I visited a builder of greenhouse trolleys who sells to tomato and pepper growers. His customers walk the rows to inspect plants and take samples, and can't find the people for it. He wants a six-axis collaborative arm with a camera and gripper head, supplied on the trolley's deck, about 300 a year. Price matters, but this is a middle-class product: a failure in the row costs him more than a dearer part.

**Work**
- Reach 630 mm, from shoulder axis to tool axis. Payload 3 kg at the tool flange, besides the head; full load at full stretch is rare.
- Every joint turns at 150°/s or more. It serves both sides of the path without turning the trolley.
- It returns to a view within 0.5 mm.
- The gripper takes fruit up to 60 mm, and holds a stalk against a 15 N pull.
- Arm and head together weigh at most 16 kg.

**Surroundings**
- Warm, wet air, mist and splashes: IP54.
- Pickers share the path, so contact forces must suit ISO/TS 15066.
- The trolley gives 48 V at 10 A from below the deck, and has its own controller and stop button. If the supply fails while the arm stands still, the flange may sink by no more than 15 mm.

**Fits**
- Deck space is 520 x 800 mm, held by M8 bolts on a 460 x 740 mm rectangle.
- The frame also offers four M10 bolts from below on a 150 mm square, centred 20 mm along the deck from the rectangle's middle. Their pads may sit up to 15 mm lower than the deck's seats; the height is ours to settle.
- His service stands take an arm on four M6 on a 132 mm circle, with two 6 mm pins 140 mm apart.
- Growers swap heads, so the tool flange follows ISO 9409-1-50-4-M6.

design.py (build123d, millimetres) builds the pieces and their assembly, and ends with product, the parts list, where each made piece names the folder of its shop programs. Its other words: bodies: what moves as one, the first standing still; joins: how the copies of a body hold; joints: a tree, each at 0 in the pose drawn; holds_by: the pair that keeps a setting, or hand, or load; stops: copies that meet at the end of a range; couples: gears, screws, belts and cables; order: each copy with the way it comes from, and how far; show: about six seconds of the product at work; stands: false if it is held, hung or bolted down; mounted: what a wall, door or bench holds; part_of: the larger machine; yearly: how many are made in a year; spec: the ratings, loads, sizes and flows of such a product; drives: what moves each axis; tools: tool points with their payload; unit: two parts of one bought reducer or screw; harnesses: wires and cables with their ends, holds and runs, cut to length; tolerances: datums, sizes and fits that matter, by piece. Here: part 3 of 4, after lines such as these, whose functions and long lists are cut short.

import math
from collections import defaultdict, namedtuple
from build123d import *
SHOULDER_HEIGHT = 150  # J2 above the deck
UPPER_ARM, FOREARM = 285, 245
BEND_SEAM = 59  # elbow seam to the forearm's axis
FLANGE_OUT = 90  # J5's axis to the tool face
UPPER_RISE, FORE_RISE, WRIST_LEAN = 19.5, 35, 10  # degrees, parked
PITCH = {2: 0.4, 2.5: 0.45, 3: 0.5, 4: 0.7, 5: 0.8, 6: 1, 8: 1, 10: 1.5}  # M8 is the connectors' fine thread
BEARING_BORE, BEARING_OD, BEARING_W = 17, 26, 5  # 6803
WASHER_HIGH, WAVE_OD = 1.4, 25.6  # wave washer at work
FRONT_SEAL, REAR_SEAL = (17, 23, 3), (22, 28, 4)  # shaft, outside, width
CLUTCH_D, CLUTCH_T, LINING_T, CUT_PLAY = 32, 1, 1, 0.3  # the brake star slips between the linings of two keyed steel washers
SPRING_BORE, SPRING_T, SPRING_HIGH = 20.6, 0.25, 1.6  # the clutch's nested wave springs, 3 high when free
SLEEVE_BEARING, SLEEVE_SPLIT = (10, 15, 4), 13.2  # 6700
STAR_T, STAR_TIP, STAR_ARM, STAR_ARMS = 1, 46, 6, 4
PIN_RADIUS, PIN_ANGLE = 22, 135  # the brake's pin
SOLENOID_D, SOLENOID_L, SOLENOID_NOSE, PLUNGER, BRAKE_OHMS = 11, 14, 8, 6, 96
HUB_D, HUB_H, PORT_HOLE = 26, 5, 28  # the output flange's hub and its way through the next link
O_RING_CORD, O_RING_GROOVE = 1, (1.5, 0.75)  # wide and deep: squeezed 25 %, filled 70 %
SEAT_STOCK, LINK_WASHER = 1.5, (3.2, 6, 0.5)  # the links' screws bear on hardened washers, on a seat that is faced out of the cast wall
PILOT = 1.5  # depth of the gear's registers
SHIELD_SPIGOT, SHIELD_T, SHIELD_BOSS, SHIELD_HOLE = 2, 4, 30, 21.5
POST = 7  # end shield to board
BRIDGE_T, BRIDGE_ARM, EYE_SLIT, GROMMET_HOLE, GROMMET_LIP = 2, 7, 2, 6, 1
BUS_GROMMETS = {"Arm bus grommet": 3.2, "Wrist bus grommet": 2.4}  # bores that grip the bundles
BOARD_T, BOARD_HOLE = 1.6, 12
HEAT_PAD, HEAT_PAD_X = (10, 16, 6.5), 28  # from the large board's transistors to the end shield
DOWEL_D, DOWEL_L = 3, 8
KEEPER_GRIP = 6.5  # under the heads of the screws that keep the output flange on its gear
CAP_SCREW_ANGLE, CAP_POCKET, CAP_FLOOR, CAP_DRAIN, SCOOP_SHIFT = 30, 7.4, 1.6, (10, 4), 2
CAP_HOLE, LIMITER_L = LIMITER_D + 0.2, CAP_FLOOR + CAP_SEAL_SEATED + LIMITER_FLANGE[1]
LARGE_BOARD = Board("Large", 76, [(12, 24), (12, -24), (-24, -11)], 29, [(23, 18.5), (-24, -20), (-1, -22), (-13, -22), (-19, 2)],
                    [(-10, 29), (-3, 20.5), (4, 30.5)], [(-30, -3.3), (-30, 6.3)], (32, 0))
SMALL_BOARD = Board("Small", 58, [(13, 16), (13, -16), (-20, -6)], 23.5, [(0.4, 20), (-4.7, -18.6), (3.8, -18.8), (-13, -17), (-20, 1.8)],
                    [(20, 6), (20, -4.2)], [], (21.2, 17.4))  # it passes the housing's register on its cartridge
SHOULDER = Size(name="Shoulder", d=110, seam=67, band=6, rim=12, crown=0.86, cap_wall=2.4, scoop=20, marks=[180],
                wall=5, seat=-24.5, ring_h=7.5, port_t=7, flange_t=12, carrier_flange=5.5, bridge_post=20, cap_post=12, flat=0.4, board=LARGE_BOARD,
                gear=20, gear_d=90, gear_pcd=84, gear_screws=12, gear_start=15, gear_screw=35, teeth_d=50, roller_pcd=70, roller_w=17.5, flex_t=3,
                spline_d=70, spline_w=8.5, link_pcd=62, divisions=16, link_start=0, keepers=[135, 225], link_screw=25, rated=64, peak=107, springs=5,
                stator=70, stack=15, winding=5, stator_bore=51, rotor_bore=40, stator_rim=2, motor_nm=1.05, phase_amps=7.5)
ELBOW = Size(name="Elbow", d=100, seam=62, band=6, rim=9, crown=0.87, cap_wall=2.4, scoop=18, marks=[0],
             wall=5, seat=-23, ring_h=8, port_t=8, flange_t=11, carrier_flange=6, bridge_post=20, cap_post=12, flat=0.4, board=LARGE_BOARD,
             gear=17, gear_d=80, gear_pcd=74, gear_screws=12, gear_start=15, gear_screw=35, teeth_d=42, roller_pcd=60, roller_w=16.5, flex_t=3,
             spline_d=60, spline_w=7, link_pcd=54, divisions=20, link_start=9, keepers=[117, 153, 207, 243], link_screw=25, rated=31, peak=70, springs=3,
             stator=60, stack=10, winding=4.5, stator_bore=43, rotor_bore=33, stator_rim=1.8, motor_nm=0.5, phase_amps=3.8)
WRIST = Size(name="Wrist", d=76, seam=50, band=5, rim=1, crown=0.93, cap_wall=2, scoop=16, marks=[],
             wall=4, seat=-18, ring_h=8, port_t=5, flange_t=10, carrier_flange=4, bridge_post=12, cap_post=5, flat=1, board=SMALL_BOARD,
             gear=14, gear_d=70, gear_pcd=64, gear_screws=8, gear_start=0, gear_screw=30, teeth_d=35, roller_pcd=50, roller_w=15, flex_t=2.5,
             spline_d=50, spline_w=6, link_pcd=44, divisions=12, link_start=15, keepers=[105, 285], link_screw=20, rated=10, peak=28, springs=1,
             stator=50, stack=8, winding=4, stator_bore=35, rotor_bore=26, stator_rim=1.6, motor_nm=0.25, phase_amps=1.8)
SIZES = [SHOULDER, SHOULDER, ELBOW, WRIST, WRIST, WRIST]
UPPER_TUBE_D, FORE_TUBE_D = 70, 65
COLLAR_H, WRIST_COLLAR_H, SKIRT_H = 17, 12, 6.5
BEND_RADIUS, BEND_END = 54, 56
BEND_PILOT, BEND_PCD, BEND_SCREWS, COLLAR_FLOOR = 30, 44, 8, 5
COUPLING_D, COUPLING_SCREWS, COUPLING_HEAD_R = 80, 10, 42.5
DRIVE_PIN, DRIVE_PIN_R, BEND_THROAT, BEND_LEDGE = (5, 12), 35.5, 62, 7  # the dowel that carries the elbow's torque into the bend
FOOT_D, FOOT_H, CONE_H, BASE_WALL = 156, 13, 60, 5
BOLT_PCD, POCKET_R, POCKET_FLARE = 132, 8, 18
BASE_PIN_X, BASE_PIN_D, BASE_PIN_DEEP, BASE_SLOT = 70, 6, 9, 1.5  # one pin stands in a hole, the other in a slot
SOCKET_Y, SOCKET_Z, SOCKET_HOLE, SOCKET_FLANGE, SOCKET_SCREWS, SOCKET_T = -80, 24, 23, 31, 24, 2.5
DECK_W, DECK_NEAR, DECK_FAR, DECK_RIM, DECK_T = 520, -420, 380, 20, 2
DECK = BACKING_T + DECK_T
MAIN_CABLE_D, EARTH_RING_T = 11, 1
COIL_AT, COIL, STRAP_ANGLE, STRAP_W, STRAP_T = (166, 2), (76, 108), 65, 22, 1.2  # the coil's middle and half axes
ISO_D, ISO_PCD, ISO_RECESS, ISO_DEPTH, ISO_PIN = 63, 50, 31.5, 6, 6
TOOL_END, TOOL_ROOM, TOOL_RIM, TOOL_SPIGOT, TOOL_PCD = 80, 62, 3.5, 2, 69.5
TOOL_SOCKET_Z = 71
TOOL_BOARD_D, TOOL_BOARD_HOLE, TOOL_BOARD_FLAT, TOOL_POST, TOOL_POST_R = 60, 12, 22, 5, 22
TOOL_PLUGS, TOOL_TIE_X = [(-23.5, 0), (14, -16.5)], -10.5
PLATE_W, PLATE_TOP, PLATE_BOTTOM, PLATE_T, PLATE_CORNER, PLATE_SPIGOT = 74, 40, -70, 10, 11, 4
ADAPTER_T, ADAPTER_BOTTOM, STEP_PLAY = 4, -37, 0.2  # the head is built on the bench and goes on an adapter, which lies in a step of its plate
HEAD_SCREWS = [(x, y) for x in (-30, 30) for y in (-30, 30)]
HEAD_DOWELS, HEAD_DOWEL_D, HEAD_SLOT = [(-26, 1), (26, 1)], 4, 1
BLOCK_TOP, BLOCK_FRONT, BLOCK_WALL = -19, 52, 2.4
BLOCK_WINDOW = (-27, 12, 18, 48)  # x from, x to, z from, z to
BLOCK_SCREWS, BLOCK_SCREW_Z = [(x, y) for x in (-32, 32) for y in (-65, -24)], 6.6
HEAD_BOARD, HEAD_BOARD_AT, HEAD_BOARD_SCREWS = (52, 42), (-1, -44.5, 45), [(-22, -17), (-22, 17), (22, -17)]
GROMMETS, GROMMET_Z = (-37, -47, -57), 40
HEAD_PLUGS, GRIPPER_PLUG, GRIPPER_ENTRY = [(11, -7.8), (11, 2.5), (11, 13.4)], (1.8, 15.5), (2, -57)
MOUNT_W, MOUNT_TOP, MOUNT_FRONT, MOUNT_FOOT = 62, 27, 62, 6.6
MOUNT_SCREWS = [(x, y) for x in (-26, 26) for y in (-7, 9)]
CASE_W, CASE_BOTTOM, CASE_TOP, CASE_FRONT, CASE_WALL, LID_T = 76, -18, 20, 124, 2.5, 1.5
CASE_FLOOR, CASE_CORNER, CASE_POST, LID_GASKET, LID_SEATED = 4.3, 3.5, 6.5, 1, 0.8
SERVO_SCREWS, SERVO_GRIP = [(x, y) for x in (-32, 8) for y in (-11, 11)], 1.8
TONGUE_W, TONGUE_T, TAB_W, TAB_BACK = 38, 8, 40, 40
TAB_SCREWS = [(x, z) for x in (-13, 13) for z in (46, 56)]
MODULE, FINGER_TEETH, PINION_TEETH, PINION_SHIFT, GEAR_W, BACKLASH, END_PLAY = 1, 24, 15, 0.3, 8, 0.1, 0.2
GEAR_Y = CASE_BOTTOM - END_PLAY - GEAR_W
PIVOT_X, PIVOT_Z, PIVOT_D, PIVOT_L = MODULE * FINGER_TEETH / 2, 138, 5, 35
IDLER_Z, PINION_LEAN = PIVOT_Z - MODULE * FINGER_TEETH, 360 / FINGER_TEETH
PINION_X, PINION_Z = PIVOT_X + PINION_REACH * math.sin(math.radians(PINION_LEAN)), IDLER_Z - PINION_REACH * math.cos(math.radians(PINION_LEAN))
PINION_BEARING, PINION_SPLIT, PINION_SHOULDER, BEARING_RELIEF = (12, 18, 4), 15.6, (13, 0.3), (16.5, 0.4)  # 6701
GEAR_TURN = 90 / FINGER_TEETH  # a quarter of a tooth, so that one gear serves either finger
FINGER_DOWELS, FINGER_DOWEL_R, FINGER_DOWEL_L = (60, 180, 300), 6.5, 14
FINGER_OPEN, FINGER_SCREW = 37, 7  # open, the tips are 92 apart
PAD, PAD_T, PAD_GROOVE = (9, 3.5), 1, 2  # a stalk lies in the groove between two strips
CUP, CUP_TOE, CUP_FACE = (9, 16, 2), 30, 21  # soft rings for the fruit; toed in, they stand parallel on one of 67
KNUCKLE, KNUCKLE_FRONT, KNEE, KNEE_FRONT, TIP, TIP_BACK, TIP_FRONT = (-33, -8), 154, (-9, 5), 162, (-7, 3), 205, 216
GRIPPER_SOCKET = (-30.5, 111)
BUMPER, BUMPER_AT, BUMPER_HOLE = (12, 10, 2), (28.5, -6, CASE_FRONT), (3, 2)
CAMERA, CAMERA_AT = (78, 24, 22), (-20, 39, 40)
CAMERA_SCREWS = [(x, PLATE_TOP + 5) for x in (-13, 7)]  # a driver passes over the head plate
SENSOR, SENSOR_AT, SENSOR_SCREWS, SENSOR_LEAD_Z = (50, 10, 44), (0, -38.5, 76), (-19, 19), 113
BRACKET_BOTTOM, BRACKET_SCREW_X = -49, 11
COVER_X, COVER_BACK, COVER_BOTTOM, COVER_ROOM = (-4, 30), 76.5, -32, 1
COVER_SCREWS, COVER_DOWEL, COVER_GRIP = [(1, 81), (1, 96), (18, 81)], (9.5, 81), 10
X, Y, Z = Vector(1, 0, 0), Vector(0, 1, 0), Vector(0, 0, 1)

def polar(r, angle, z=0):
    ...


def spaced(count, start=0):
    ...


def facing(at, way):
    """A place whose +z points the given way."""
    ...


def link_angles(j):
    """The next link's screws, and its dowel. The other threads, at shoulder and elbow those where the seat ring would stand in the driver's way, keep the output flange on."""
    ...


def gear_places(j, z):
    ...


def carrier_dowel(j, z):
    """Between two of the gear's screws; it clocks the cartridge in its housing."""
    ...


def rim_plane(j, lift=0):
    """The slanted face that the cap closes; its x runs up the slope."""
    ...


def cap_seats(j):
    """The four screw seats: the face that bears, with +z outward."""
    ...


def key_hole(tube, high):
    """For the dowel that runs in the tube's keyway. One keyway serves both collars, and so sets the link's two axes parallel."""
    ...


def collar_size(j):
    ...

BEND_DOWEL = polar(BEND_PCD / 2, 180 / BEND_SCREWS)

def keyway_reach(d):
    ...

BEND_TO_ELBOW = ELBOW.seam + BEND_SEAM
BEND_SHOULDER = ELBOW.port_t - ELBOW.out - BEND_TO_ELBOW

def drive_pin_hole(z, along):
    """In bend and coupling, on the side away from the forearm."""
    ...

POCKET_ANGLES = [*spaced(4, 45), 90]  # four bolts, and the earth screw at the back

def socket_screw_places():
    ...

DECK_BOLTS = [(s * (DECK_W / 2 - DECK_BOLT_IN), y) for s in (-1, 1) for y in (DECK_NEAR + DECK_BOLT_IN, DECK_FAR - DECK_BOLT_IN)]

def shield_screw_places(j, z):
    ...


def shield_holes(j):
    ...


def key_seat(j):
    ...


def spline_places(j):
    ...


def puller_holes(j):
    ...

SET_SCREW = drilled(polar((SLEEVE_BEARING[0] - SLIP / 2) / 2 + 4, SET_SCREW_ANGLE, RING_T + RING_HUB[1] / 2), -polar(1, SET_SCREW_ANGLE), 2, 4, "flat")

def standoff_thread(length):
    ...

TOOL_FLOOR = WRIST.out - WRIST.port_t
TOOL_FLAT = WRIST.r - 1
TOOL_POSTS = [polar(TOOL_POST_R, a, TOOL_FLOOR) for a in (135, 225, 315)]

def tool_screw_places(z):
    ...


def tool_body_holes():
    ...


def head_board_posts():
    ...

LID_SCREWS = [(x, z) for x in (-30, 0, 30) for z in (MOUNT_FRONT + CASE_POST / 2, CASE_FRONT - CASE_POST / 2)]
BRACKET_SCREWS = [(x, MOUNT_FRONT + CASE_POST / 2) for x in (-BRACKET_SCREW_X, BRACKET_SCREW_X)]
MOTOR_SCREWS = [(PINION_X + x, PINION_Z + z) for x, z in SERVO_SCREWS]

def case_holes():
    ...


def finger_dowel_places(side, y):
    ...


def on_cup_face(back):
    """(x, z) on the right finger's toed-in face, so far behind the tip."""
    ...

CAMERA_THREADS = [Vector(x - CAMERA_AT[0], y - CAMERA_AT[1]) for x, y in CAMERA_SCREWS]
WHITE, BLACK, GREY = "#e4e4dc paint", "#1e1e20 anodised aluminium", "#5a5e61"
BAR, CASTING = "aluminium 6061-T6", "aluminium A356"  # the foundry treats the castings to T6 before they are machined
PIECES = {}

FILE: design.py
def made(name, material, finish, holes=(), **more):
    PIECES[name] = {"folder": name.lower().replace(" ", "_"), "material": material, "finish": finish, **more}
    if taps := [thread(h.d, h.at, h.at + h.along * h.thread) for h in holes if h.thread]:
        PIECES[name]["threads"] = taps


def bought(name, unit, material, finish, grams, **more):
    PIECES[name] = {"bought": unit, "material": material, "finish": finish, "grams": grams, **more}


def thread(d, start, end, male=False):
    return {"male": male, "d": d, "pitch": PITCH[d], "from": list(start), "to": list(end)}


made("Deck", "steel DC01", "#c8c6c0 paint")
made("Backing plate", "mild steel S235", "zinc steel")
made("Base", CASTING, WHITE)
made("Forearm bend", CASTING, WHITE)
made("Elbow coupling", BAR, "aluminium")
made("Bend collar", BAR, GREY + " paint")
made("Upper tube", "aluminium 6063-T6", "#686d70 paint")
made("Forearm tube", "aluminium 6063-T6", "#5e5c59 anodised aluminium")
made("Brake star", "stainless spring steel 301", "stainless steel")  # bare and dry
made("Clutch washer", "stainless steel 304", "stainless steel")
for board in (LARGE_BOARD, SMALL_BOARD):
    made(f"{board.name} drive board", "FR4", "green")
    made(f"{board.name} cable bridge", "aluminium 5052-H32", "aluminium")
made("Tool body", BAR, WHITE, tool_body_holes())
made("Tool flange", BAR, "aluminium")
made("Tool board", "FR4", "green")
made("Head plate", BAR, WHITE)
made("Head adapter", BAR, WHITE)
made("Block gasket", "foam", "black rubber")  # closed-cell EPDM
made("Block pane", "acrylic", "black plastic")
made("Head block", "PETG", "#747c99 plastic")
made("Head board", "FR4", "green")
made("Gripper case", BAR, BLACK, case_holes())
made("Gear cover", BAR, "aluminium")
made("Gripper lid", "aluminium 5052-H32", BLACK)
made("Lid gasket", "rubber EPDM", "black rubber")
made("Finger gear", "aluminium 7075-T6", BLACK)
made("Pinion", "brass C360", "brass")
made("Finger pad", "rubber EPDM", "black rubber")
made("Fruit cup", "rubber EPDM", "#dddcd8 plastic")  # white, food grade, 40 Shore A
for name in ("Head mount", "Right finger", "Left finger", "Sensor bracket"):
    made(name, "PETG", "#dddcd8 plastic")

# Grams of flexspline, circular spline, wave generator, inner and outer ring; of stack, windings, Hall board and rotor
GEAR_GRAMS = {SHOULDER: (85, 110, 70, 215, 300), ELBOW: (68, 70, 45, 160, 255), WRIST: (48, 42, 25, 98, 200)}
MOTOR_GRAMS = {SHOULDER: (133, 124, 3, 98), ELBOW: (68, 70, 2.4, 54), WRIST: (40, 43, 2, 33)}
for j in (SHOULDER, ELBOW, WRIST):
    made(f"{j.name} housing", CASTING, WHITE)
    made(f"{j.name} cap", "PC-ABS", GREY + " plastic")
    made(f"{j.name} cap gasket", "foam", "black rubber")  # closed-cell EPDM
    made(f"{j.name} seam band", "rubber NBR", "black rubber")
    made(f"{j.name} trim ring", "rubber NBR", "black rubber")
    made(f"{j.name} collar", BAR, GREY + " paint")
    made(f"{j.name} output flange", "aluminium 7075-T6", "aluminium")
    made(f"{j.name} motor carrier", BAR, "aluminium")
    made(f"{j.name} end shield", BAR, "aluminium", shield_holes(j))
    made(f"{j.name} rotor shaft", "steel C45", "blackened steel")
    made(f"{j.name} cable sleeve", BAR, "aluminium")
    gear = f"strain wave reducer, high-torque hollow hat type {j.gear}-100 with crossed roller bearing"
    for part, grams in zip(("flexspline", "circular spline", "wave generator", "output bearing inner", "output bearing outer"), GEAR_GRAMS[j]):
        bought(f"{j.name} {part}", gear, "alloy steel", "bright steel", grams)
    PIECES[f"{j.name} circular spline"]["threads"] = [thread(3, p, p + Z * j.spline_w) for p in spline_places(j)]
    PIECES[f"{j.name} wave generator"]["threads"] = [thread(h.d, h.at, h.at + Z * h.depth) for h in puller_holes(j)]
    for bore in (j.front_ring, j.rear_ring):
        PIECES[f"O-ring {bore}"] = {"bought": f"ORING {bore}x{O_RING_CORD}", "material": "rubber NBR"}
    motor = f"brushless servo motor kit, stator {j.stator} x {j.stack} and rotor, 48 V, {j.motor_nm} N m, with Hall board"
    for part, grams in zip((("stator stack", "laminated silicon steel", "steel"), ("stator windings", "copper, potted", "copper"), ("Hall board", "glass-epoxy board", "green"),
                            ("magnet rotor", "steel ring with neodymium magnets", "nickel")), MOTOR_GRAMS[j]):
        bought(f"{j.name} {part[0]}", motor, *part[1:], grams)

PIECES["Rotor bearing inner"] = PIECES["Rotor bearing outer"] = {"bought": "BEARING 6803"}
bought("Front seal", "rotary shaft seal 17 x 23 x 3, nbr", "rubber NBR", "black rubber", 1.3)
bought("Rear seal", "rotary shaft seal 22 x 28 x 4, nbr", "rubber NBR", "black rubber", 1.8)

bought("Wave washer", "wave spring washer for bearing 6000, 25.6 x 21.4 x 0.3, 40 N", "spring steel", "blackened steel", 0.4, flexible=True)
bought("Clutch spring", "wave spring washer 25.6 x 20.6 x 0.25, 3 high, 22 N at 1.6", "spring steel", "blackened steel", 0.35, flexible=True)
bought("Clutch lining", "friction disc for torque limiters 32 x 20.3 x 1, organic, ground, friction 0.35 dry", "moulded friction material", "#6b4426 plastic", 0.9)
bought("Clutch shim", "shim ring DIN 988 20 x 28 x 0.5", "steel", "bright steel", 1.2)
bought("Cam key", "parallel key DIN 6885 A 2 x 2 x 6", "steel C45", "bright steel", 0.2)
bought("Link washer", "hardened washer ISO 7092 3 - 300 HV, 3.2 x 6 x 0.5", "steel", "zinc steel", 0.08)
bought("Cap limiter", "flanged compression limiter for M3, 4.5 x 2.5, flange 7 x 0.5", "stainless steel 304", "stainless steel", 0.25)
bought("Cap screw seal", "flat rubber washer 4.5 x 7 x 0.5, EPDM", "rubber EPDM", "black rubber", 0.02)
bought("Heat pad", "thermal gap pad 10 x 16 x 6.5, 6 W/mK, insulating", "silicone", "#8f9bb0 plastic", 3)
bought("Gear bush", "wrapped composite bush 5 x 7 x 8", "steel, lined with bronze and PTFE", "zinc steel", 1.1)
bought("Circlip", "shaft circlip DIN 471 20 x 1.2, groove 19 x 1.3", "spring steel", "blackened steel", 1.3, flexible=True)
for ring in ("inner", "outer"):
    bought(f"Sleeve bearing {ring}", "deep groove ball bearing 6700-ZZ, 10 x 15 x 4", "bearing steel 100Cr6", "bright steel", 0.9)
    bought(f"Pinion bearing {ring}", "deep groove ball bearing 6701-2RS, 12 x 18 x 4", "bearing steel 100Cr6", "bright steel", 1.5)
bought("Brake solenoid", f"tubular pull solenoid, {BRAKE_OHMS} ohms, pulls 1.4 N on 48 V for 50 ms, holds on 1.5 W, return spring 0.25 N, stroke 2, with a stem for release by hand", "steel", "zinc steel", 8,
       threads=[thread(SOLENOID_NOSE, (0, 0, 0), (0, 0, 0.2 - SHIELD_T), True)])
bought("Brake pin", PIECES["Brake solenoid"]["bought"], "hardened steel", "bright steel", 3)
bought("Motor encoder ring", "magnetic encoder ring 29, axial nonius, 32 and 31 pole pairs, on a hub of bore 17", "stainless steel 430", "black magnetic rim on steel", 7)
bought("Output encoder ring", "magnetic encoder ring 29, axial nonius, 32 and 31 pole pairs, on a hub of bore 10", "stainless steel 430", "black magnetic rim on steel", 9,
       threads=[thread(SET_SCREW.d, SET_SCREW.at, SET_SCREW.at + SET_SCREW.along * SET_SCREW.depth)])
PIECES["Set screw"] = {"bought": "ISO4026 M2x4", "finish": "blackened steel"}
for length in (TOOL_POST, POST, WRIST.bridge_post, ELBOW.bridge_post):
    stud = 4 if length == TOOL_POST else 6
    bought(f"Standoff {length}", f"brass board post M3, {length} long, with a stud of {stud}", "brass", "nickel", length / 5,
           threads=[thread(3, (0, 0, 0), (0, 0, -stud), True), thread(3, (0, 0, length), (0, 0, length - standoff_thread(length)))])
bought("Base socket", "latching circular panel socket, 4 pins, 250 V 10 A, IP65", "zinc", "nickel", 30)
for name, material, finish, grams in (("Base plug", "PA6", "black plastic", 35), ("Plug latch", "stainless steel 304", "stainless steel", 1), ("Plug button", "PA6", "#e04555 plastic", 0.2)):
    bought(name, "latching circular cable plug, 4 pins, 250 V 10 A, IP65", material, finish, grams)
bought("Tool socket", "circular connector M8 A, 8 pins, panel, front mount, 30 V, 1.5 A", "brass", "black", 5, threads=[thread(8, (0, 0, 0), (0, 0, -7), True)])
bought("Tool plug", "circular cable plug M8 A, 8 pins, angled, 30 V, 1.5 A", "PA6", "black plastic", 6)
bought("Gripper plug", "circular cable plug M8 A, 8 pins, straight, 30 V, 1.5 A", "brass", "nickel", 5)
bought("Gripper plug boot", PIECES["Gripper plug"]["bought"], "PA6", "black plastic", 3)
bought("Grommet", "rubber grommet, bore 3.5, hole 6, panel 2.4", "rubber", "black rubber", 0.3)
for name, bore in BUS_GROMMETS.items():
    bought(name, f"rubber grommet, bore {bore}, hole 6, panel 2", "rubber", "black rubber", 0.2)
bought("Plate grommet", "rubber grommet, bore 4.5, hole 6.6, panel 10", "rubber", "black rubber", 0.5)
bought("Gripper motor", "bus servo with steel gears and current control, RS-485, 24 V 12 W, 1.5 N m rated, 2.4 N m peak, 35 rpm", "aluminium", "black anodised aluminium", 95,
       threads=[thread(2.5, (*p, 0), (*p, -6)) for p in SERVO_SCREWS])
bought("Gripper motor shaft", PIECES["Gripper motor"]["bought"], "steel", "bright steel", 5)
bought("Finger bumper", "self-adhesive rubber bumper 12 x 10 x 2", "rubber", "#dddcd8 plastic", 0.4)
bought("Camera", "stereo depth camera, USB 2.0 high speed, 5 V 2.5 W", "aluminium", "#dcdcd8 paint", 65, threads=[thread(3, p, p + Z * 5) for p in CAMERA_THREADS])
bought("Camera window", PIECES["Camera"]["bought"], "glass", "black plastic", 4)
bought("Range sensor", "laser range sensor, serial, 5 V 0.5 W", "ABS", "#26252a plastic", 30, threads=[thread(3, (x, 0, 0), (x, 0, 7)) for x in SENSOR_SCREWS])
PIECES["Washer M6"] = {"bought": "ISO7089 M6", "finish": "yellow zinc steel"}
PIECES["Base bolt"] = {"bought": "ISO4762 M6x25", "finish": "yellow zinc steel"}
bought("Cable strap", "hook-and-loop strap 22 wide", "fabric", "black fabric", 3)
PIECES["Earth screw"] = {"bought": "ISO7380 M5x10", "finish": "stainless steel"}
PIECES["Washer M8"] = {"bought": "ISO7089 M8", "finish": "stainless steel"}
PIECES["Deck bolt"] = {"bought": "ISO4762 M8x12", "finish": "stainless steel", "hosted": True}


# ================================================================ Places, bodies, joins and the order of assembly

PLACES, BODIES, JOINS, GROUPS = defaultdict(list), defaultdict(list), [], []


def fit(piece, body, *places):
    """Gives copies of a piece their places and their body, and returns their names."""
    first = len(PLACES[piece]) + 1
    PLACES[piece] += places
    copies = [f"{piece}-{first + k}" for k in range(len(places))]
    BODIES[body] += copies
    return copies


def fasteners(size, body, frame, way, points):
    """Standard screws or dowels at points of a frame, with their heads toward way. Screws into metal get thread locker, which also seals through threads.
    Those of the caps and the printed pieces get none, as it crazes plastics: they have a nylon patch, and take 0.5 N m."""
    standard, dimensions = size.split()
    name = {"ISO4762": "Screw", "ISO7380": "Button screw", "TAPPING": "Tapping screw", "ISO2338": "Dowel"}[standard] + " " + dimensions
    PIECES[name] = {"bought": size, "finish": "stainless steel" if standard != "ISO4762" else "zinc steel"}
    return fit(name, body, *(frame.location * facing(p, way) for p in points))


def join(how, copies, others):
    JOINS.extend([a, b, how] for a in copies for b in others)


def put(copies, way, travel):
    return {"put": copies, "from": list(way), "travel": travel}


def swing_in(copies, *moves):
    return {"put": copies, "path": [list(move) for move in moves]}


def group(name, first, *steps):
    GROUPS.append({"group": name, "steps": [{"put": first}, *steps]})
    return ["@" + name]


def on_washers(size, body, frame, points, travel):
    """Screws of class 12.9 on a casting's faced seat, along +z of the frame, drawn to 2.2 kN: 115 MPa under each washer. A dab of grease keeps the washer on its screw."""
    washers = fit("Link washer", body, *(frame.location * facing(p, -Z) for p in points))
    return [put(washers, -frame.z_dir, travel), put(fasteners(size, body, frame, -Z, [p - Z * LINK_WASHER[2] for p in points]), -frame.z_dir, travel)]


def point(frame, *local):
    return frame.from_local_coords(Vector(*local))


def heading(frame, *local):
    return point(frame, *local) - frame.origin


ALONG_UPPER, ALONG_FORE, ALONG_WRIST = (heading(Plane.YZ, polar(1, a)) for a in (UPPER_RISE, 180 - FORE_RISE, 90 - WRIST_LEAN))
ALONG_TOOL = X.cross(ALONG_WRIST)
BASE = Plane.XY.offset(DECK)
J1 = Plane(Z * (DECK + SHOULDER_HEIGHT), -X, Z)
J2 = Plane(J1.origin - X * 2 * SHOULDER.seam, ALONG_UPPER, -X)
J3 = Plane(J2.origin + ALONG_UPPER * UPPER_ARM, -ALONG_UPPER, -X)
BEND = Plane(J3.origin + X * BEND_TO_ELBOW, ALONG_FORE, X)
J4 = Plane(BEND.origin + ALONG_FORE * FOREARM, -ALONG_FORE, X)
J5 = Plane(J4.origin - X * 2 * WRIST.seam, X, -ALONG_WRIST)
J6 = Plane(J5.origin + ALONG_WRIST * 2 * WRIST.seam, -ALONG_WRIST, -ALONG_TOOL)
HEAD = Plane(J6.origin + ALONG_TOOL * FLANGE_OUT, X, ALONG_TOOL)
FRAMES = [J1, J2, J3, J4, J5, J6]
OUTPUTS = [Plane(f.origin, x, f.z_dir) for f, x in zip(FRAMES, (X, Z, ALONG_FORE, J5.z_dir, J6.z_dir, X))]  # each output turned to its link
TOOL = OUTPUTS[5]
AXES = ["base", "shoulder", "elbow", "wrist 1", "wrist 2", "wrist 3"]
LINKS = ["pedestal", "turret", "upper arm", "forearm", "first wrist link", "second wrist link", "head"]
BODIES[LINKS[0]] = []


def joint_unit(k):
    """Everything of one joint: housing, drive cartridge, band, board and cap. J1 and J2 ride on the link that they move."""
    j, frame, output, axis = SIZES[k], FRAMES[k], OUTPUTS[k], AXES[k]
    fixed, driven = (LINKS[k + 1], LINKS[k]) if k < 2 else (LINKS[k], LINKS[k + 1])
    rotor, back = axis + " rotor", frame.z_dir
    own = lambda part, body: fit(f"{j.name} {part}", body, (output if body == driven else frame).location)
    at = lambda z, x=0, y=0: frame.location * Pos(x, y, z)

    housing, carrier, shield = own("housing", fixed), own("motor carrier", fixed), own("end shield", fixed)
    stack, windings, hall = own("stator stack", fixed), own("stator windings", fixed), own("Hall board", fixed)
    flexspline, outer = own("flexspline", fixed), own("output bearing outer", fixed)
    spline, inner, flange, sleeve = (own(part, driven) for part in ("circular spline", "output bearing inner", "output flange", "cable sleeve"))
    shaft, magnets, cam = own("rotor shaft", rotor), own("magnet rotor", rotor), own("wave generator", rotor)
    front_in, rear_in = ([c] for c in fit("Rotor bearing inner", rotor, at(j.front_bearing), at(j.rear_bearing)))
    front_out, rear_out = fit("Rotor bearing outer", driven, at(j.front_bearing)), fit("Rotor bearing outer", fixed, at(j.rear_bearing))
    front_seal, rear_seal = fit("Front seal", driven, at(j.front_seal)), fit("Rear seal", fixed, at(j.flex_back - PILOT + REAR_SEAL[2]) * Rot(180, 0, 0))
    star, circlip = fit("Brake star", axis + " star", at(j.star_z)), fit("Circlip", rotor, at(j.circlip_z))
    springs = fit("Clutch spring", rotor, *(at(j.spring_z + n * SPRING_T) for n in range(j.springs)))
    cheeks, shim = fit("Clutch washer", rotor, at(j.star_z - LINING_T - CLUTCH_T), at(j.circlip_z - CLUTCH_T)), fit("Clutch shim", rotor, at(j.shim_z))
    linings, key = fit("Clutch lining", rotor, at(j.star_z - LINING_T), at(j.star_z + STAR_T)), fit("Cam key", rotor, frame.location * key_seat(j).location)
    sunk = O_RING_GROOVE[1] - O_RING_CORD / 2
    front_ring, rear_ring = fit(f"O-ring {j.front_ring}", driven, at(j.spline_front - sunk)), fit(f"O-ring {j.rear_ring}", fixed, at(j.flex_back + sunk))
    washer, nest = fit("Wave washer", driven, at(j.front_bearing - WASHER_HIGH)), at(j.shaft_end - SLEEVE_BEARING[2])
    sleeve_in, sleeve_out = fit("Sleeve bearing inner", driven, nest), fit("Sleeve bearing outer", rotor, nest)
    motor_ring, output_ring = fit("Motor encoder ring", rotor, at(j.rear_bearing + BEARING_W)), fit("Output encoder ring", driven, at(j.ring_z))
    brake_at = frame.location * Pos(polar(PIN_RADIUS, PIN_ANGLE, j.shield_top))
    solenoid, pin = fit("Brake solenoid", fixed, brake_at), fit("Brake pin", axis + " brake", brake_at)
    posts = fit(f"Standoff {POST}", fixed, *(at(j.shield_top, *p) for p in j.board.posts))
    screws, clock = link_angles(j)
    on_circle = lambda angles, z: [polar(j.link_pcd / 2, a, z) for a in angles]
    dowel = fasteners("ISO2338 3x8", driven, output, Z, on_circle([clock], j.out - DOWEL_L / 2))
    seat_dowel = fasteners("ISO2338 3x8", fixed, frame, Z, [carrier_dowel(j, j.seat - DOWEL_L / 2 + 0.2)])
    set_screw = fit("Set screw", driven, at(j.ring_z) * facing(SET_SCREW.at, -SET_SCREW.along))

    join("glue", stack, carrier + windings), join("glue", hall, windings), join("glue", rear_out, shield), join("press", rear_seal, carrier)
    join("glue", magnets + motor_ring + sleeve_out + cam, shaft), join("press", key + front_in + rear_in, shaft), join("snap", circlip, shaft)
    join("glue", linings[:1], cheeks[:1]), join("glue", linings[1:], cheeks[1:])
    join("glue", flange, sleeve), join("press", front_seal + dowel, flange), join("press", seat_dowel, carrier)

    rotor_group = group(rotor, shaft, put(key, frame.x_dir, 20), put(magnets, back, 50), *(put([c], back, 25) for c in [*shim, *springs, cheeks[0], linings[0], *star, linings[1], cheeks[1]]),
                        put(circlip, back, 20), put(rear_in + rear_out, back, 20), put(sleeve_in + sleeve_out, back, 12))
    flange_group = group(axis + " output", flange, put(front_seal, back, 15), put(washer, back, 15), put(front_ring, back, 10), put(sleeve, back, 25), put(dowel, -back, 10))
    board, bridge = fit(f"{j.board.name} drive board", fixed, at(j.board_z)), fit(f"{j.board.name} cable bridge", fixed, at(j.bridge_z))
    bridge_posts = fit(f"Standoff {j.bridge_post}", fixed, *(at(j.board_top, *p) for p in j.board.posts[:2]))
    board_screw, slant = fasteners("ISO7380 M3x5", fixed, frame, Z, [(*j.board.posts[2], j.board_top)]), heading(frame, rim_plane(j).z_dir)
    # Shoulder and wrist cartridges go in and out with their boards and keep their zeros; the elbow's board is wider than its register, and follows through the cap's opening.
    board_in = [swing_in(board, back * 15, slant * 60) if j is ELBOW else put(board, back, 30), put(board_screw + bridge_posts, back, 50),
                put(group(axis + " encoder", output_ring, put(set_screw, -heading(frame, SET_SCREW.along), 12)), back, 50)]
    if j is not WRIST:
        pad = fit("Heat pad", fixed, at(j.shield_top, HEAT_PAD_X))
        join("glue", pad, shield), board_in.insert(0, put(pad, slant, 70))
    cartridge = group(
        axis + " cartridge", carrier, put(rear_seal, -back, 10), put(seat_dowel, -back, 15), put(stack + windings + hall, back, 40), put(rotor_group, back, 90), put(shield, back, 20),
        put(fasteners("ISO4762 M2.5x10", fixed, frame, Z, shield_screw_places(j, j.shield_top)), back, 15),
        put(rear_ring, -back, 50), put(flexspline + outer + inner + spline + cam, -back, 50), put(front_in + front_out, -back, 20), put(flange_group, -back, 110),
        put(fasteners("ISO4762 M3x12", driven, output, -Z, on_circle(j.keepers, j.spline_front - KEEPER_GRIP)), -back, 20),
        put(motor_ring, back, 20), put(solenoid + pin, back, 20), put(posts, back, 20), *board_in * (j is not ELBOW))

    eyes = fit("Arm bus grommet" if k < 2 else "Wrist bus grommet", fixed, at(j.bridge_z))
    if j is not WRIST:
        eyes += fit("Arm bus grommet", fixed, at(j.bridge_z, *j.board.hold) * Rot(0, 0, 180))
    join("snap", eyes, bridge)
    cap_posts = fit(f"Standoff {j.cap_post}", fixed, *(at(j.bridge_z + BRIDGE_T, *p) for p in j.board.posts[:2]))
    cap_steps = [put(fit(f"{j.name} cap gasket", fixed, frame.location * rim_plane(j).location), slant, 80), put(own("cap", fixed), slant, 80)]
    for seats in (cap_seats(j)[:1], cap_seats(j)[1:2], cap_seats(j)[2:]):
        seals, limiters = (fit(piece, fixed, *(frame.location * s.offset(z).location for s in seats)) for piece, z in (("Cap screw seal", CAP_FLOOR), ("Cap limiter", 0)))
        cap_screws = fasteners("ISO7380 M3x6" if j is WRIST else "ISO7380 M3x8", fixed, frame, seats[0].z_dir, [s.offset(LIMITER_L).origin for s in seats])
        cap_steps += [put(parts, heading(frame, seats[0].z_dir), 14) for parts in (seals, limiters, cap_screws)]
    size, seats = f"ISO4762 M3x{j.link_screw}", on_circle(screws, j.out - j.port_t)
    turned_link = axis in ("elbow", "wrist 3")
    return {
        "housing": housing, "board": board[0], "hall": hall[0], "solenoid": solenoid[0], "motor": stack + magnets, "gear": cam + (flexspline if k < 2 else spline), "posts": cap_posts,
        "brake": pin + solenoid, "clutch": linings[:1] + star, "eyes": eyes, "board on": bridge_posts[0], "band": fit(f"{j.name} seam band", driven, at(-j.mouth - j.band)),
        "drive in": [put(cartridge, -back, 130), put(fasteners(f"ISO4762 M3x{j.gear_screw}", fixed, frame, -Z, gear_places(j, j.spline_back + 1)), -back, 45)],
        "link screws": [put(fasteners(size, driven, output, -Z, seats), -back, j.d)] if turned_link else on_washers(size, driven, output, seats, j.d),
        "bridge in": [*board_in * (j is ELBOW), swing_in(bridge, back * 1, slant * 70), put(eyes, back, 20), put(cap_posts, back, 50)],
        "cap on": cap_steps}


UNITS = [joint_unit(k) for k in range(6)]


def key_in(collar, body, frame, tube, high):
    """The dowel in a collar's spigot; it stands 0.2 short of the keyway's floor."""
    key = fasteners("ISO2338 3x8", body, frame, -X, [(keyway_reach(tube) - 0.2, 0, key_hole(tube, high).at.Z)])
    join("press", key, collar)
    return put(key, frame.x_dir, 12)


def collar_on(k, body):
    """A collar screwed to a housing's port from inside, before the drive goes in."""
    j, frame = SIZES[k], FRAMES[k]
    port, way = Plane(point(frame, j.mouth, 0, 0), frame.z_dir, frame.x_dir), frame.x_dir
    screws, clock = link_angles(j)
    face = j.port_floor - j.mouth
    collar, trim = fit(f"{j.name} collar", body, port.location), fit(f"{j.name} trim ring", body, port.location)
    dowel = fasteners("ISO2338 3x8", body, port, Z, [polar(j.link_pcd / 2, clock, face - DOWEL_L / 2)])
    join("press", dowel, collar), join("press", trim, UNITS[k]["housing"])  # the trim ring is stretched on
    bolts = on_washers("ISO4762 M3x12" if j is WRIST else "ISO4762 M3x14", body, port, [polar(j.link_pcd / 2, a, face - j.port_t) for a in screws], j.d)
    return collar, group(AXES[k] + " end", collar, key_in(collar, body, port, *collar_size(j)), put(dowel, -way, 10), put(trim, -way, 15),
                         put(UNITS[k]["housing"], -way, 20), *bolts)


def band_on(k, carrier, way):
    join("press", UNITS[k]["band"], carrier)  # stretched on
    return put(UNITS[k]["band"], way, 12)


def linked(k, housing):
    """The next housing on joint k's output, with its band."""
    way = FRAMES[k].z_dir
    return [put(group(AXES[k] + " link", housing, band_on(k, housing, way)), -way, 25), *UNITS[k]["link screws"]]


def upper_arm_and_base():
    (first, shoulder_end), (second, elbow_end) = collar_on(1, "upper arm"), collar_on(2, "upper arm")
    tube = fit("Upper tube", "upper arm", Plane(point(J2, SHOULDER.mouth + COLLAR_H, 0, 0), J2.z_dir, ALONG_UPPER).location)
    join("glue", tube, first + second)
    base, socket = fit("Base", "pedestal", BASE.location), fit("Base socket", "pedestal", SOCKET.location)
    socket_screws = fasteners("ISO7380 M3x8", "pedestal", BASE, -Y, [p - Y * SOCKET_T for p in socket_screw_places()])
    foot = group("foot", base, band_on(0, base, Z), put(socket, -Y, 25), put(socket_screws, -Y, 25))
    return group("lower arm", shoulder_end, put(tube, ALONG_UPPER, 30), put(elbow_end, ALONG_UPPER, 30), *UNITS[1]["drive in"], *UNITS[2]["drive in"],
                 *linked(1, UNITS[0]["housing"]), *UNITS[0]["drive in"], put(foot, -Z, 25), *UNITS[0]["link screws"])


def on_the_deck(arm):
    plate = fit("Backing plate", "pedestal", Location())
    pins = fasteners("ISO2338 6x20", "pedestal", Plane.XY, Z, [(x, 0, 0) for x in (-BASE_PIN_X, BASE_PIN_X)])
    join("press", pins, plate)
    seats = [Pos(point(BASE, polar(BOLT_PCD / 2, a, FOOT_H))) for a in POCKET_ANGLES[:4]]
    bolts = [swing_in(fit(piece, "pedestal", seat * Pos(0, 0, z)), Z * 36, polar(90, a), X * DECK_W) for seat, a in zip(seats, POCKET_ANGLES) for piece, z in (("Washer M6", 0), ("Base bolt", 1.6))]
    return [{"put": plate}, put(pins, Z, 20), put(fit("Deck", "pedestal", BASE.location), Z, 20), put(arm, Z, 40), *bolts,
            *(put(fit(piece, "pedestal", *(Pos(*p, DECK + z) for p in DECK_BOLTS)), Z, 30) for piece, z in (("Washer M8", 0), ("Deck bolt", 1.6)))]


def forearm():
    last, wrist_end = collar_on(3, "forearm")
    end = Plane(point(BEND, BEND_END, 0, 0), X, ALONG_FORE)
    bend, collar, trim = fit("Forearm bend", "forearm", BEND.location), fit("Bend collar", "forearm", end.location), fit("Elbow trim ring", "forearm", end.location)
    tube = fit("Forearm tube", "forearm", end.offset(COLLAR_H).location)
    join("glue", tube, collar + last), join("press", trim, collar)  # the trim ring is stretched on
    bolts = fasteners("ISO4762 M4x12", "forearm", end, Z, [polar(BEND_PCD / 2, a, COLLAR_FLOOR) for a in spaced(BEND_SCREWS)])
    coupling, dowel = fit("Elbow coupling", "forearm", OUTPUTS[2].location), fasteners("ISO2338 3x8", "forearm", end, Z, [BEND_DOWEL - Z * DOWEL_L / 2])
    drive_pin = fasteners("ISO2338 5x12", "forearm", BEND, Z, [drive_pin_hole(BEND_SHOULDER - DRIVE_PIN[1] / 2, Z).at])
    join("press", dowel, collar), join("press", drive_pin, coupling)
    link = group("forearm link", collar, put(dowel, -ALONG_FORE, 10), put(trim, -ALONG_FORE, 10), put(bend, -ALONG_FORE, 15),
                 put(bolts, ALONG_FORE, 50), key_in(collar, "forearm", end, FORE_TUBE_D, COLLAR_H), put(tube, ALONG_FORE, 30), put(wrist_end, ALONG_FORE, 30))
    radial = [put(fasteners("ISO4762 M3x8", "forearm", BEND, polar(1, a), [polar(COUPLING_HEAD_R, a, -BEND_SEAM)]), heading(BEND, polar(1, a)), 18) for a in spaced(COUPLING_SCREWS)]
    join("press", UNITS[2]["band"], bend)
    return [put(group("coupling", coupling, put(drive_pin, X, 15)), X, 25), *UNITS[2]["link screws"], put(link, X, 30), *radial,
            {"put": UNITS[2]["band"], "in_place": "opened"}]  # the rubber band waits on the bend, stretched by a tenth, and is slid over the screws


def wrist():
    return [*UNITS[3]["drive in"], *linked(3, UNITS[4]["housing"]), *UNITS[4]["drive in"], *linked(4, UNITS[5]["housing"]), *UNITS[5]["drive in"]]


def tool_body():
    board_z = TOOL_FLOOR - TOOL_POST
    return [*linked(5, fit("Tool body", "head", TOOL.location)), put(fit(f"Standoff {TOOL_POST}", "head", *(TOOL.location * facing(p, -Z) for p in TOOL_POSTS)), ALONG_TOOL, 30),
            put(fit("Tool board", "head", TOOL.location * Plane(Z * board_z, X, -Z).location), ALONG_TOOL, 25),
            put(fasteners("ISO7380 M3x5", "head", TOOL, -Z, [p - Z * (TOOL_POST + BOARD_T) for p in TOOL_POSTS]), ALONG_TOOL, 25), put(fit("Tool socket", "head", TOOL_SOCKET.location), X, 15)]


def tool_flange():
    return [put(fit("Tool flange", "head", TOOL.location), ALONG_TOOL, 10), put(fasteners("ISO4762 M3x10", "head", TOOL, -Z, tool_screw_places(-TOOL_END - TOOL_RIM)), ALONG_TOOL, 20)]


def gripper():
    up, here = ALONG_WRIST, HEAD.location
    case = fit("Gripper case", "head", here)
    motor_at = here * Plane((PINION_X, CASE_BOTTOM + CASE_FLOOR, PINION_Z), X, -Y).location
    shaft_at = motor_at * Rot(0, 0, 90 + PINION_LEAN - GEAR_TURN * FINGER_TEETH / PINION_TEETH)
    motor, shaft = fit("Gripper motor", "head", motor_at), fit("Gripper motor shaft", "pinion", shaft_at)
    pinion, cover = fit("Pinion", "pinion", shaft_at * Pos(0, 0, CASE_FLOOR + END_PLAY)), fit("Gear cover", "head", here)
    seats = [shaft_at * Pos(0, 0, CASE_FLOOR + END_PLAY + z) for z in (-PINION_SHOULDER[1] - PINION_BEARING[2], GEAR_W + PINION_SHOULDER[1])]
    inner, outer = fit("Pinion bearing inner", "pinion", *seats), fit("Pinion bearing outer", "head", *seats)
    bumper, idler_pin = fit("Finger bumper", "head", here * Pos(BUMPER_AT)), fasteners("ISO2338 5x24", "head", HEAD, Y, [(PIVOT_X, COVER_BOTTOM + 1, IDLER_Z)])
    cover_dowel = fasteners("ISO2338 3x8", "head", HEAD, Y, [(COVER_DOWEL[0], CASE_BOTTOM - DOWEL_L / 2, COVER_DOWEL[1])])
    join("glue", bumper + outer[:1], case), join("press", idler_pin + cover_dowel, case), join("press", inner[:1], pinion), join("glue", outer[1:], cover)

    def bushed_gear(body, x, z):
        at = here * Plane((x, GEAR_Y, z), Z, Y).location * Rot(0, 0, GEAR_TURN)
        gear, bush = fit("Finger gear", body, at), fit("Gear bush", body, at)
        join("press", bush, gear)
        return gear, put(group(body + " gear", gear, put(bush, up, 15)), -up, 20)

    steps = [put(idler_pin + cover_dowel, -up, 20), put(motor + shaft, up, 50),
             put(fasteners("ISO4762 M2.5x6", "head", HEAD, -Y, [(x, CASE_BOTTOM + CASE_FLOOR - SERVO_GRIP, z) for x, z in MOTOR_SCREWS]), -up, 15),
             put(group("pinion", pinion, put([inner[0], outer[0]], up, 10)), -up, 20),
             put(fit("Tool socket", "head", GRIPPER_PORT.location), -up, 15), put(bumper, ALONG_TOOL, 10)]
    fingers = {1: "right finger", -1: "left finger"}
    gears = {side: bushed_gear(body, side * PIVOT_X, PIVOT_Z) for side, body in fingers.items()}
    steps += [gear_in for gear, gear_in in (bushed_gear("idler", PIVOT_X, IDLER_Z), *gears.values())]
    for side, body in fingers.items():
        x, (cup_x, cup_z) = side * PIVOT_X, on_cup_face(CUP_FACE / 2 + 1)
        pin, finger = fasteners(f"ISO2338 {PIVOT_D}x{PIVOT_L}", "head", HEAD, Y, [(x, KNUCKLE[0] + 1.5, PIVOT_Z)]), fit(body.capitalize(), body, here)
        pads = fit("Finger pad", body, *(here * Plane((0, sum(TIP) / 2, (TIP_BACK + TIP_FRONT + s * (PAD[1] + PAD_GROOVE)) / 2), Y, X * side).location for s in (-1, 1)))
        pads += fit("Fruit cup", body, here * facing((side * cup_x, TIP[0] + 0.5, cup_z), (-X * side).rotate(Axis.Y, -side * CUP_TOE)))
        dowels = fasteners(f"ISO2338 {DOWEL_D}x{FINGER_DOWEL_L}", body, HEAD, Y, finger_dowel_places(side, KNUCKLE[0] + 0.4))
        join("press", pin, case), join("glue", pads, finger), join("press", dowels, gears[side][0])
        steps += [put(group(body, finger, put(pads, -X * side, 20)), heading(HEAD, side, 0, 1).normalized(), 35), put(pin, up, 40), put(dowels, -up, 20),
                  put(fasteners("ISO4762 M3x12", body, HEAD, -Y, [(x, KNUCKLE[0] + 2, PIVOT_Z + FINGER_SCREW)]), -up, 15)]
    steps += [put(group("gear cover", cover, put([inner[1], outer[1]], up, 20)), -up, 20),
              put(fasteners("ISO4762 M3x14", "head", HEAD, -Y, [(x, CASE_BOTTOM - COVER_GRIP, z) for x, z in COVER_SCREWS]), -up, 20)]
    sensor = group("sensor", fit("Sensor bracket", "head", here), put(fit("Range sensor", "head", here * Pos(SENSOR_AT)), ALONG_TOOL, 50),
                   put(fasteners("ISO4762 M3x20", "head", HEAD, -Z, [(x, SENSOR_AT[1], MOUNT_FRONT) for x in SENSOR_SCREWS]), -ALONG_TOOL, 25))
    return group("gripper", case, *steps, put(sensor, -up, 25), put(fasteners("ISO4762 M3x40", "head", HEAD, -Y, [(x, BRACKET_BOTTOM, z) for x, z in BRACKET_SCREWS]), -up, 45),
                 put(fit("Lid gasket", "head", here), up, 10), put(fit("Gripper lid", "head", here), up, 10),
                 put(fasteners("ISO7380 M3x8", "head", HEAD, Y, [(x, CASE_TOP + LID_SEATED + LID_T, z) for x, z in LID_SCREWS]), up, 15))

def head():
    """Four screws and one plug take the whole head off; two dowels through its plate set the adapter behind it and the mount in front."""
    out, up, here = ALONG_TOOL, ALONG_WRIST, HEAD.location
    pin = fasteners("ISO2338 6x12", "head", HEAD, -Z, [(0, ISO_PCD / 2, ADAPTER_T - 0.2)])
    dowels = fasteners("ISO2338 4x14", "head", HEAD, Z, [(*p, 0.5) for p in HEAD_DOWELS])
    box, pane = fit("Head block", "head", here), fit("Block pane", "head", here * Plane((sum(BLOCK_WINDOW[:2]) / 2, PLATE_BOTTOM + BLOCK_WALL, sum(BLOCK_WINDOW[2:]) / 2), X, Y).location)
    grommets = fit("Grommet", "head", *(here * facing((PLATE_W / 2, y, GROMMET_Z), -X) for y in GROMMETS))
    plate, entry = fit("Head plate", "head", here), fit("Plate grommet", "head", here * Pos(*GRIPPER_ENTRY))
    join("press", pin, ["Tool flange-1"]), join("press", dowels, plate), join("snap", grommets, box), join("snap", entry, plate), join("glue", pane, box)
    electrics = group("head electrics", box, swing_in(pane, up * 1, -out * 45), put(fit("Head board", "head", here * Plane(HEAD_BOARD_AT, X, -Z).location), -out, 50),
                      put(fasteners("TAPPING 2.2x6.5", "head", HEAD, -Z, [p - Z * BOARD_T for p in head_board_posts()]), -out, 50), put(grommets, X, 10))
    unit = group("head", plate, put(entry, -out, 15), put(dowels, out, 15),
                 put(fit("Head mount", "head", here), out, 15), put(fasteners("ISO4762 M4x12", "head", HEAD, Z, [(*p, PLATE_T + MOUNT_FOOT) for p in MOUNT_SCREWS]), out, 60),
                 put(fit("Block gasket", "head", here * Pos(0, (PLATE_BOTTOM + BLOCK_TOP) / 2, PLATE_T)), out, 60), put(electrics, out, 60),
                 put(fasteners("TAPPING 2.9x13", "head", HEAD, -Z, [(*p, BLOCK_SCREW_Z) for p in BLOCK_SCREWS]), -out, 25),
                 put(gripper(), out, 40), put(fasteners("ISO4762 M3x12", "head", HEAD, Y, [(x, CASE_BOTTOM + TONGUE_T + 5, z) for x, z in TAB_SCREWS]), up, 65),
                 put(fit("Camera", "head", here * Pos(CAMERA_AT)) + fit("Camera window", "head", here * Pos(CAMERA_AT)), up, 30),
                 put(fasteners("ISO4762 M3x8", "head", HEAD, -Z, [(*p, CAMERA_AT[2] - 4) for p in CAMERA_SCREWS]), -out, 50))
    return [put(pin, out, 15), put(fit("Head adapter", "head", here), out, 15), put(fasteners("ISO7380 M6x16", "head", HEAD, Z, [polar(ISO_PCD / 2, a, ADAPTER_T) for a in spaced(4, 45)]), out, 25),
            put(unit, out, 15), *(swing_in(fasteners("ISO4762 M4x10", "head", HEAD, -Z, [p]), -out * 12, X * p[0]) for p in HEAD_SCREWS)]


def coil_frame(angle):
    """Across the coil of spare cable: x outward, y up."""
    on = polar(1, angle)
    out = Vector(on.X * COIL[1], on.Y * COIL[0])
    return Plane(point(BASE, COIL_AT[0] + on.X * COIL[0], COIL_AT[1] + on.Y * COIL[1], 0), out, out.cross(Z))


def lid_and_plugs():
    strap = fit("Cable strap", "pedestal", coil_frame(STRAP_ANGLE).location)
    join("rests", strap, ["Deck-1"])
    base_plug = [c for part in ("Base plug", "Plug latch", "Plug button") for c in fit(part, "pedestal", SOCKET.offset(SOCKET_T).location)]
    tool_plug = fit("Tool plug", "head", TOOL_SOCKET.location)
    gripper_plug = fit("Gripper plug", "head", GRIPPER_PORT.location) + fit("Gripper plug boot", "head", GRIPPER_PORT.location)
    join("press", base_plug[:1], ["Base socket-1"]), join("press", tool_plug, ["Tool socket-1"]), join("press", gripper_plug[:1], ["Tool socket-2"])  # the first latches, the others screw on
    return [put(base_plug, -Y, 25), put(tool_plug, X, 15), put(gripper_plug, -ALONG_WRIST, 15),
            swing_in(fit("Earth screw", "pedestal", Pos(point(BASE, polar(BOLT_PCD / 2, 90, FOOT_H + EARTH_RING_T)))), Z * 30, Y * 60, X * DECK_W), {"put": strap, "in_place": "wound"}]


SOCKET = Plane(point(BASE, 0, SOCKET_Y, SOCKET_Z), X, -Y)
TOOL_SOCKET = Plane(point(TOOL, TOOL_FLAT, 0, -TOOL_SOCKET_Z), -ALONG_TOOL, X)
GRIPPER_PORT = Plane(point(HEAD, GRIPPER_SOCKET[0], CASE_BOTTOM, GRIPPER_SOCKET[1]), X, -ALONG_WRIST)
STEPS = [*on_the_deck(upper_arm_and_base()), *forearm(), *wrist(), *(s for unit in UNITS for s in unit["bridge in"]), *tool_body(),
         *(s for unit in UNITS for s in unit["cap on"]), *tool_flange(), *head(), *lid_and_plugs()]


# ================================================================ Wiring
# +48V, 10 A, and 15 A for seconds: from the control box under the deck, which has the 10 A breaker and the braking resistor, by the main cable and the base socket, then from board to board.
#   The trolley's stop button has the drives ramp down, then opens the contactors in that box, and the brake pins fall in. If the supply fails at speed, the stars slip.
#   A drive that measures over 56 V shorts its motor and drops its pin; suppressors hold spikes to 83 V, and all parts on the rail bear 100 V.
# +48V to the wrists and the tool, 3.9 A at their full ratings: behind a 6.3 A time-lag fuse in a clip on the elbow's board, J9 and J10.
#   These two are CLIK-Mate like the rest of the wrists' bus; the sockets ahead of the fuse are Nano-Fit, so the thin wires can't be plugged in there.
#   Derated to 68 % it carries 4.3 A without end, and it passes the 5.9 A of one wrist at its peak; the thinnest way behind it, two AWG26, bears 6.6 A.
# +5V and +3V3, 0.3 A: made on each drive board, behind a 1 A fuse that also guards the brake's leads, for its controller, its two encoder readers and the motor's Hall sensors.
# +24V, 1 A: made on the tool board; by the tool socket and the tool lead to the head board, which makes 5 V, 0.6 A, for camera and range sensor.
# Each joint's motor: its board's three half bridges, J3, motor leads. Hall sensors: J4, Hall leads. Brake: low-side switch, 0.5 A to pull and pulsed to 0.13 A to hold, J5, brake leads.
# Encoders: read by a chip on each face of the drive board, without a cable. Gripper servo: 24 V and RS-485 from head board J4, gripper lead.
# Camera: high-speed USB to the Linux module on the head board, which streams it to the trolley by Wi-Fi.
# The drives' CAN is a twisted pair beside the 48 V; it ends in 120 ohms on the tool board and doesn't leave the wrist. The tool socket has a CAN of its own,
#   from a second controller and transceiver on that board. All CAN transceivers bear 60 V on their bus pins, and each CAN and RS-485 socket has its suppressors.
# The head board's four sockets all differ, so that no 5 V lead fits a 24 V socket: tool GH 5, camera GH 4, sensor GH 6, gripper PH 4.
# The earth lead goes from the trolley to its own screw in the base.

BUS = [("+48V", "red"), ("GND", "black"), ("CANH", "yellow"), ("CANL", "green")]
TOOL_NETS = ["+24V", "GND", "TOOL_CANH", "TOOL_CANL", "DO1", "DO2", "DI1", "DI2"]
GRIPPER_NETS = ["+24V", "GND", "RS485_A", "RS485_B"]
HEAD_LEADS = {"tool": TOOL_NETS[:4], "camera": ["+5V", "GND", "USB_DM", "USB_DP"], "sensor": ["+5V", "GND", "TXD", "RXD"]}
PORT_PINS = {3: [1, 5, 2, 6, 3, 7, 4, 8], 2: [1, 3, 2, 4, 5, 6]}  # plus and minus of each of three or two pairs, then CAN
COLOURS = ["red", "black", "yellow", "green", "blue", "white", "brown", "grey"]
BUS_AMPS = [10, 10, 7.3, 3.9, 2.8, 1.7, 0.6]  # 1.1 A a wrist and 3.4 A for the elbow, at rated torque, full speed and 60 % efficiency
BUS_LENGTHS = [220, 185, 280, 395, 138, 138, 121]  # between the holds
PORT_TAILS = {SHOULDER: 35, ELBOW: 35, WRIST: 38}  # from the hold to the plug
SLEEVE_TAILS = {SHOULDER: (50, 37, 50, 55), ELBOW: (48, 48, 50), WRIST: (31, 31, 30)}  # from the grommet to each supply plug, and to the CAN plug
LEAD_LENGTHS = {SHOULDER: (67, 55, 24), ELBOW: (67, 52, 24), WRIST: (52, 50, 24)}  # motor, Hall sensors, brake
PICO_LOCK, CLIK_MATE = {"amps": 5, "mm2": 0.52}, {"amps": 3}  # the latching plugs of tool board and wrists
HARNESSES = []


def way(frame, *points):
    return [point(frame, p) for p in points]


def end_on(copy, by, frame, at, out, **more):
    return {"on": copy, "by": by, "at": point(frame, at), "out": heading(frame, out), **more}


def header(board, number, **rating):
    return {"board": board, "ref": f"J{number}", **rating}


def hold(frame, at, along, **how):
    return {**how, "at": point(frame, at), "along": heading(frame, along)}


def harness(name, after, a, b, via, run=None, **what):
    HARNESSES.append({"name": name, **({"after": after} if after else {}), "ends": {"a": a, "b": b}, "runs": [{"via": ["a", *via, "b"], **(run or {})}], **what})


def leads(nets, size, amps, loaded=2):
    return [[net, f"a.{k + 1}", f"b.{k + 1}", f"{size} {COLOURS[k]}", amps if k < loaded else 0.02] for k, net in enumerate(nets)]


def cable(kind, d, nets, amps):
    return [{"kind": kind, "d": d, "from": "a", "to": "b", "cores": [[net, str(k + 1), str(k + 1), COLOURS[k], amps if k < 2 else 0.02] for k, net in enumerate(nets)]}]


BusEnd = namedtuple("BusEnd", "tails pins hold onward")  # tails: each plug with its way from the hold; pins: in the order of the wires


def by_sleeve(k):
    """Plugs of two pins each, 7.4 across their corners, which pass the 8 mm sleeve one after another; from the bridge's grommet the wires go down the axis and out of the hub."""
    j, frame, unit = SIZES[k], FRAMES[k], UNITS[k]
    places, late = [*j.board.plugs, *j.board.pairs, *j.board.branch], {"after": unit["posts"][0]}
    keyed = {"keyed": "the supply pairs are alike, and may change places", **({} if j is SHOULDER else CLIK_MATE)}
    tails = {}
    for place, length in zip([*(j.board.branch if j is ELBOW else j.board.pairs), places[1]], SLEEVE_TAILS[j]):
        number, arch = places.index(place) + 1, j.bridge_z + (6 if j is WRIST else 7 if j is ELBOW else 9)
        tails[f"sleeve{number}"] = (header(unit["board"], number, **late, **(keyed if number > 2 else {})), [length, *way(frame, Vector(place) * 0.35 + Z * arch, Vector(place) * 0.85 + Z * (arch - 4))])
    return BusEnd(tails, [f"{plug}.{n}" for plug in tails for n in (1, 2)], hold(frame, Z * (j.bridge_z + BRIDGE_T / 2), Z, by=unit["eyes"][0], **late), way(frame, Z * j.seat, Z * (j.out - HUB_H)))


def one_plug(name, plug, via, pins, held, onward):
    return BusEnd({name: (plug, via)}, [f"{name}.{n}" for n in pins], held, onward)


def by_port(k):
    """From a board's plug to the bridge's outer grommet, or to a tie on the small board's rim, then down between cartridge and housing to the side port."""
    j, frame, board = SIZES[k], FRAMES[k], UNITS[k]["board"]
    at, gap, late = Vector(j.board.hold), (j.carrier_d / 2 + j.port_back) / 2, {"after": UNITS[k]["posts"][0]}
    if j is WRIST:
        return one_plug(f"port{k}", header(board, 1, **CLIK_MATE, **late), [PORT_TAILS[j], *way(frame, (14, 23, j.board_top + 7), (6, 22, j.board_top + 16))], PORT_PINS[2],
                        hold(frame, at + Z * (j.board_top + 1.4), Z.cross(at), tie=board, **late), way(frame, (29, 10, j.board_top + 1), (gap - 0.5, 4, 12), (gap, 0, 2)))
    return one_plug(f"port{k}", header(board, 1, **late), [PORT_TAILS[j], point(frame, 27, 9, j.bridge_z + 9)], PORT_PINS[3], hold(frame, at + Z * (j.bridge_z + BRIDGE_T / 2), Z, by=UNITS[k]["eyes"][1], **late),
                    way(frame, (41, 0, j.board_top + 3), (43, 0, 8)))


def bus(k, start, between, end, after, **run):
    """Made and tested on the bench, laid while its link is still open at both ends, and plugged in later. Thin loose wires share the current, so that the stretch on the axis can take
    the whole twist alone: 360 degrees in the shoulder's 118 mm are 3050 a metre, where AWG24 bears 3440; in a wrist's 94 mm 3840, where AWG26 bears 3950."""
    pairs, power, data = len(start.pins) // 2 - 1, "AWG24" if k < 4 else "AWG26", "AWG28" if 3 <= k < 6 else "AWG26"
    kinds = [(net, power, colour, round(BUS_AMPS[k] / pairs, 2)) for net, colour in BUS[:2]] * pairs + [(net, data + " twisted pair", colour, 0.05) for net, colour in BUS[2:]]
    wires = [["+48V_WRIST>+48V" if (k, net) == (3, "+48V") else net, a, b, f"{size} PTFE flex {colour}", amps] for (net, size, colour, amps), a, b in zip(kinds, start.pins, end.pins)]
    tails = [{"via": [held, *via, name]} for held, side in (("near", start), ("far", end)) for name, (plug, via) in side.tails.items()]
    HARNESSES.append({"name": f"Bus to {[*AXES, 'tool'][k]}", "after": after, "ends": {name: plug for name, (plug, via) in (start.tails | end.tails).items()}, "holds": {"near": start.hold, "far": end.hold},
                      "runs": [{"via": ["near", BUS_LENGTHS[k], *start.onward, *between, *end.onward[::-1], "far"], **run}, *tails], "wires": wires})


def joint_leads(k):
    j, frame, unit, name = SIZES[k], FRAMES[k], UNITS[k], AXES[k].capitalize()
    top, low, rim = j.board_top, j.winding_top + 0.6, 2 - j.stator / 2
    riser = min(rim - 5, -j.board.notch - 3)
    motor, hall, brake = j.board.plugs[2:5]
    over = [(3, riser - 0.5, top + 7), (3, -23, top + 13)] if j is WRIST else [(2, riser - 1, top + 15), (motor[0], motor[1] - 6, top + 21)]
    harness(f"{name} motor leads", unit["board on"], end_on(unit["hall"], "lead", frame, (3, rim, low), -Y, row=frame.x_dir, pitch=1.4), header(unit["board"], 3),
            [LEAD_LENGTHS[j][0], *way(frame, (3, riser, low + 6), *over)], wires=leads(["MOTOR_U", "MOTOR_V", "MOTOR_W"], "AWG24 PTFE" if j is WRIST else "AWG18 PTFE", j.phase_amps, 3))
    harness(f"{name} Hall leads", unit["board on"], end_on(unit["hall"], "lead", frame, (-3, rim, low), -Y, row=frame.x_dir, pitch=0.8), header(unit["board"], 4),
            [LEAD_LENGTHS[j][1], *way(frame, (-3, riser, low + 6), (-5, riser, top + 4), (hall[0] + 3, hall[1] - 4, top + 11))], wires=leads(["+5V", "GND", "HALL1", "HALL2", "HALL3"], "AWG30 PTFE", 0.03))
    coil = polar(PIN_RADIUS, PIN_ANGLE, top + 2.5) - X * SOLENOID_D / 2
    harness(f"{name} brake leads", unit["board on"], end_on(unit["solenoid"], "lead", frame, coil, -X, row=frame.y_dir, pitch=1), header(unit["board"], 5),
            [LEAD_LENGTHS[j][2], *way(frame, coil + (-4, -4, 2), (brake[0] - 2, brake[1] + 3, top + 10))], wires=leads(["+48V_AUX", "BRAKE"], "AWG28 PTFE", 0.13))


TOOL_LEVEL = TOOL_FLOOR - TOOL_POST - BOARD_T - 1.4  # the bus as it lies on the tool board
SCREWED_ON = [unit["link screws"][-1]["put"][0] for unit in UNITS]
bus(0, one_plug("socket", end_on("Base socket-1", "solder", SOCKET, (0, 0, -14), -Z, row=X, pitch=3, after="Base socket-1"), [18], [1, 2] * 3 + [3, 4],  # three wires to a solder cup of 1.5 mm2
                hold(SOCKET, (0, 0, -32), Z, tie="Base socket-1", after="Base socket-1"), way(BASE, (0, -10, SOCKET_Z), (0, 6, 45))), [], by_sleeve(0), "@foot")
bus(1, by_port(0), [], by_sleeve(1), SCREWED_ON[1])
bus(2, by_port(1), way(J2, (SHOULDER.seam, 0, 0), (UPPER_ARM - ELBOW.seam, 0, 0)), by_port(2), "@elbow end", cover="braid")
bus(3, by_sleeve(2), way(BEND, (12, 0, -16), (BEND_END, 0, 0), (FOREARM - WRIST.seam, 0, 0)), by_port(3), "@wrist 1 end")  # its plugs enter the elbow as the forearm is offered up
bus(4, by_sleeve(3), [], by_port(4), SCREWED_ON[3])
bus(5, by_sleeve(4), [], by_port(5), SCREWED_ON[4])
bus(6, by_sleeve(5), [], one_plug("tool", header("Tool board-1", 1, **PICO_LOCK), [5], PORT_PINS[2], hold(TOOL, (TOOL_TIE_X, 0, TOOL_LEVEL), X, tie="Tool board-1"),
                                  way(TOOL, (0, 0, TOOL_LEVEL - 2))), "Tool socket-1")
for k in range(6):
    joint_leads(k)
harness("Tool socket leads", "Tool socket-1", end_on("Tool socket-1", "lead", TOOL_SOCKET, (0, 0, -7), -Z, row=ALONG_WRIST, pitch=0.9), {**header("Tool board-1", 2), "fitted_in_place": True},
        [30, point(TOOL, 18, -2, TOOL_LEVEL - 3)], wires=leads(TOOL_NETS, "AWG26 PTFE", 0.8))
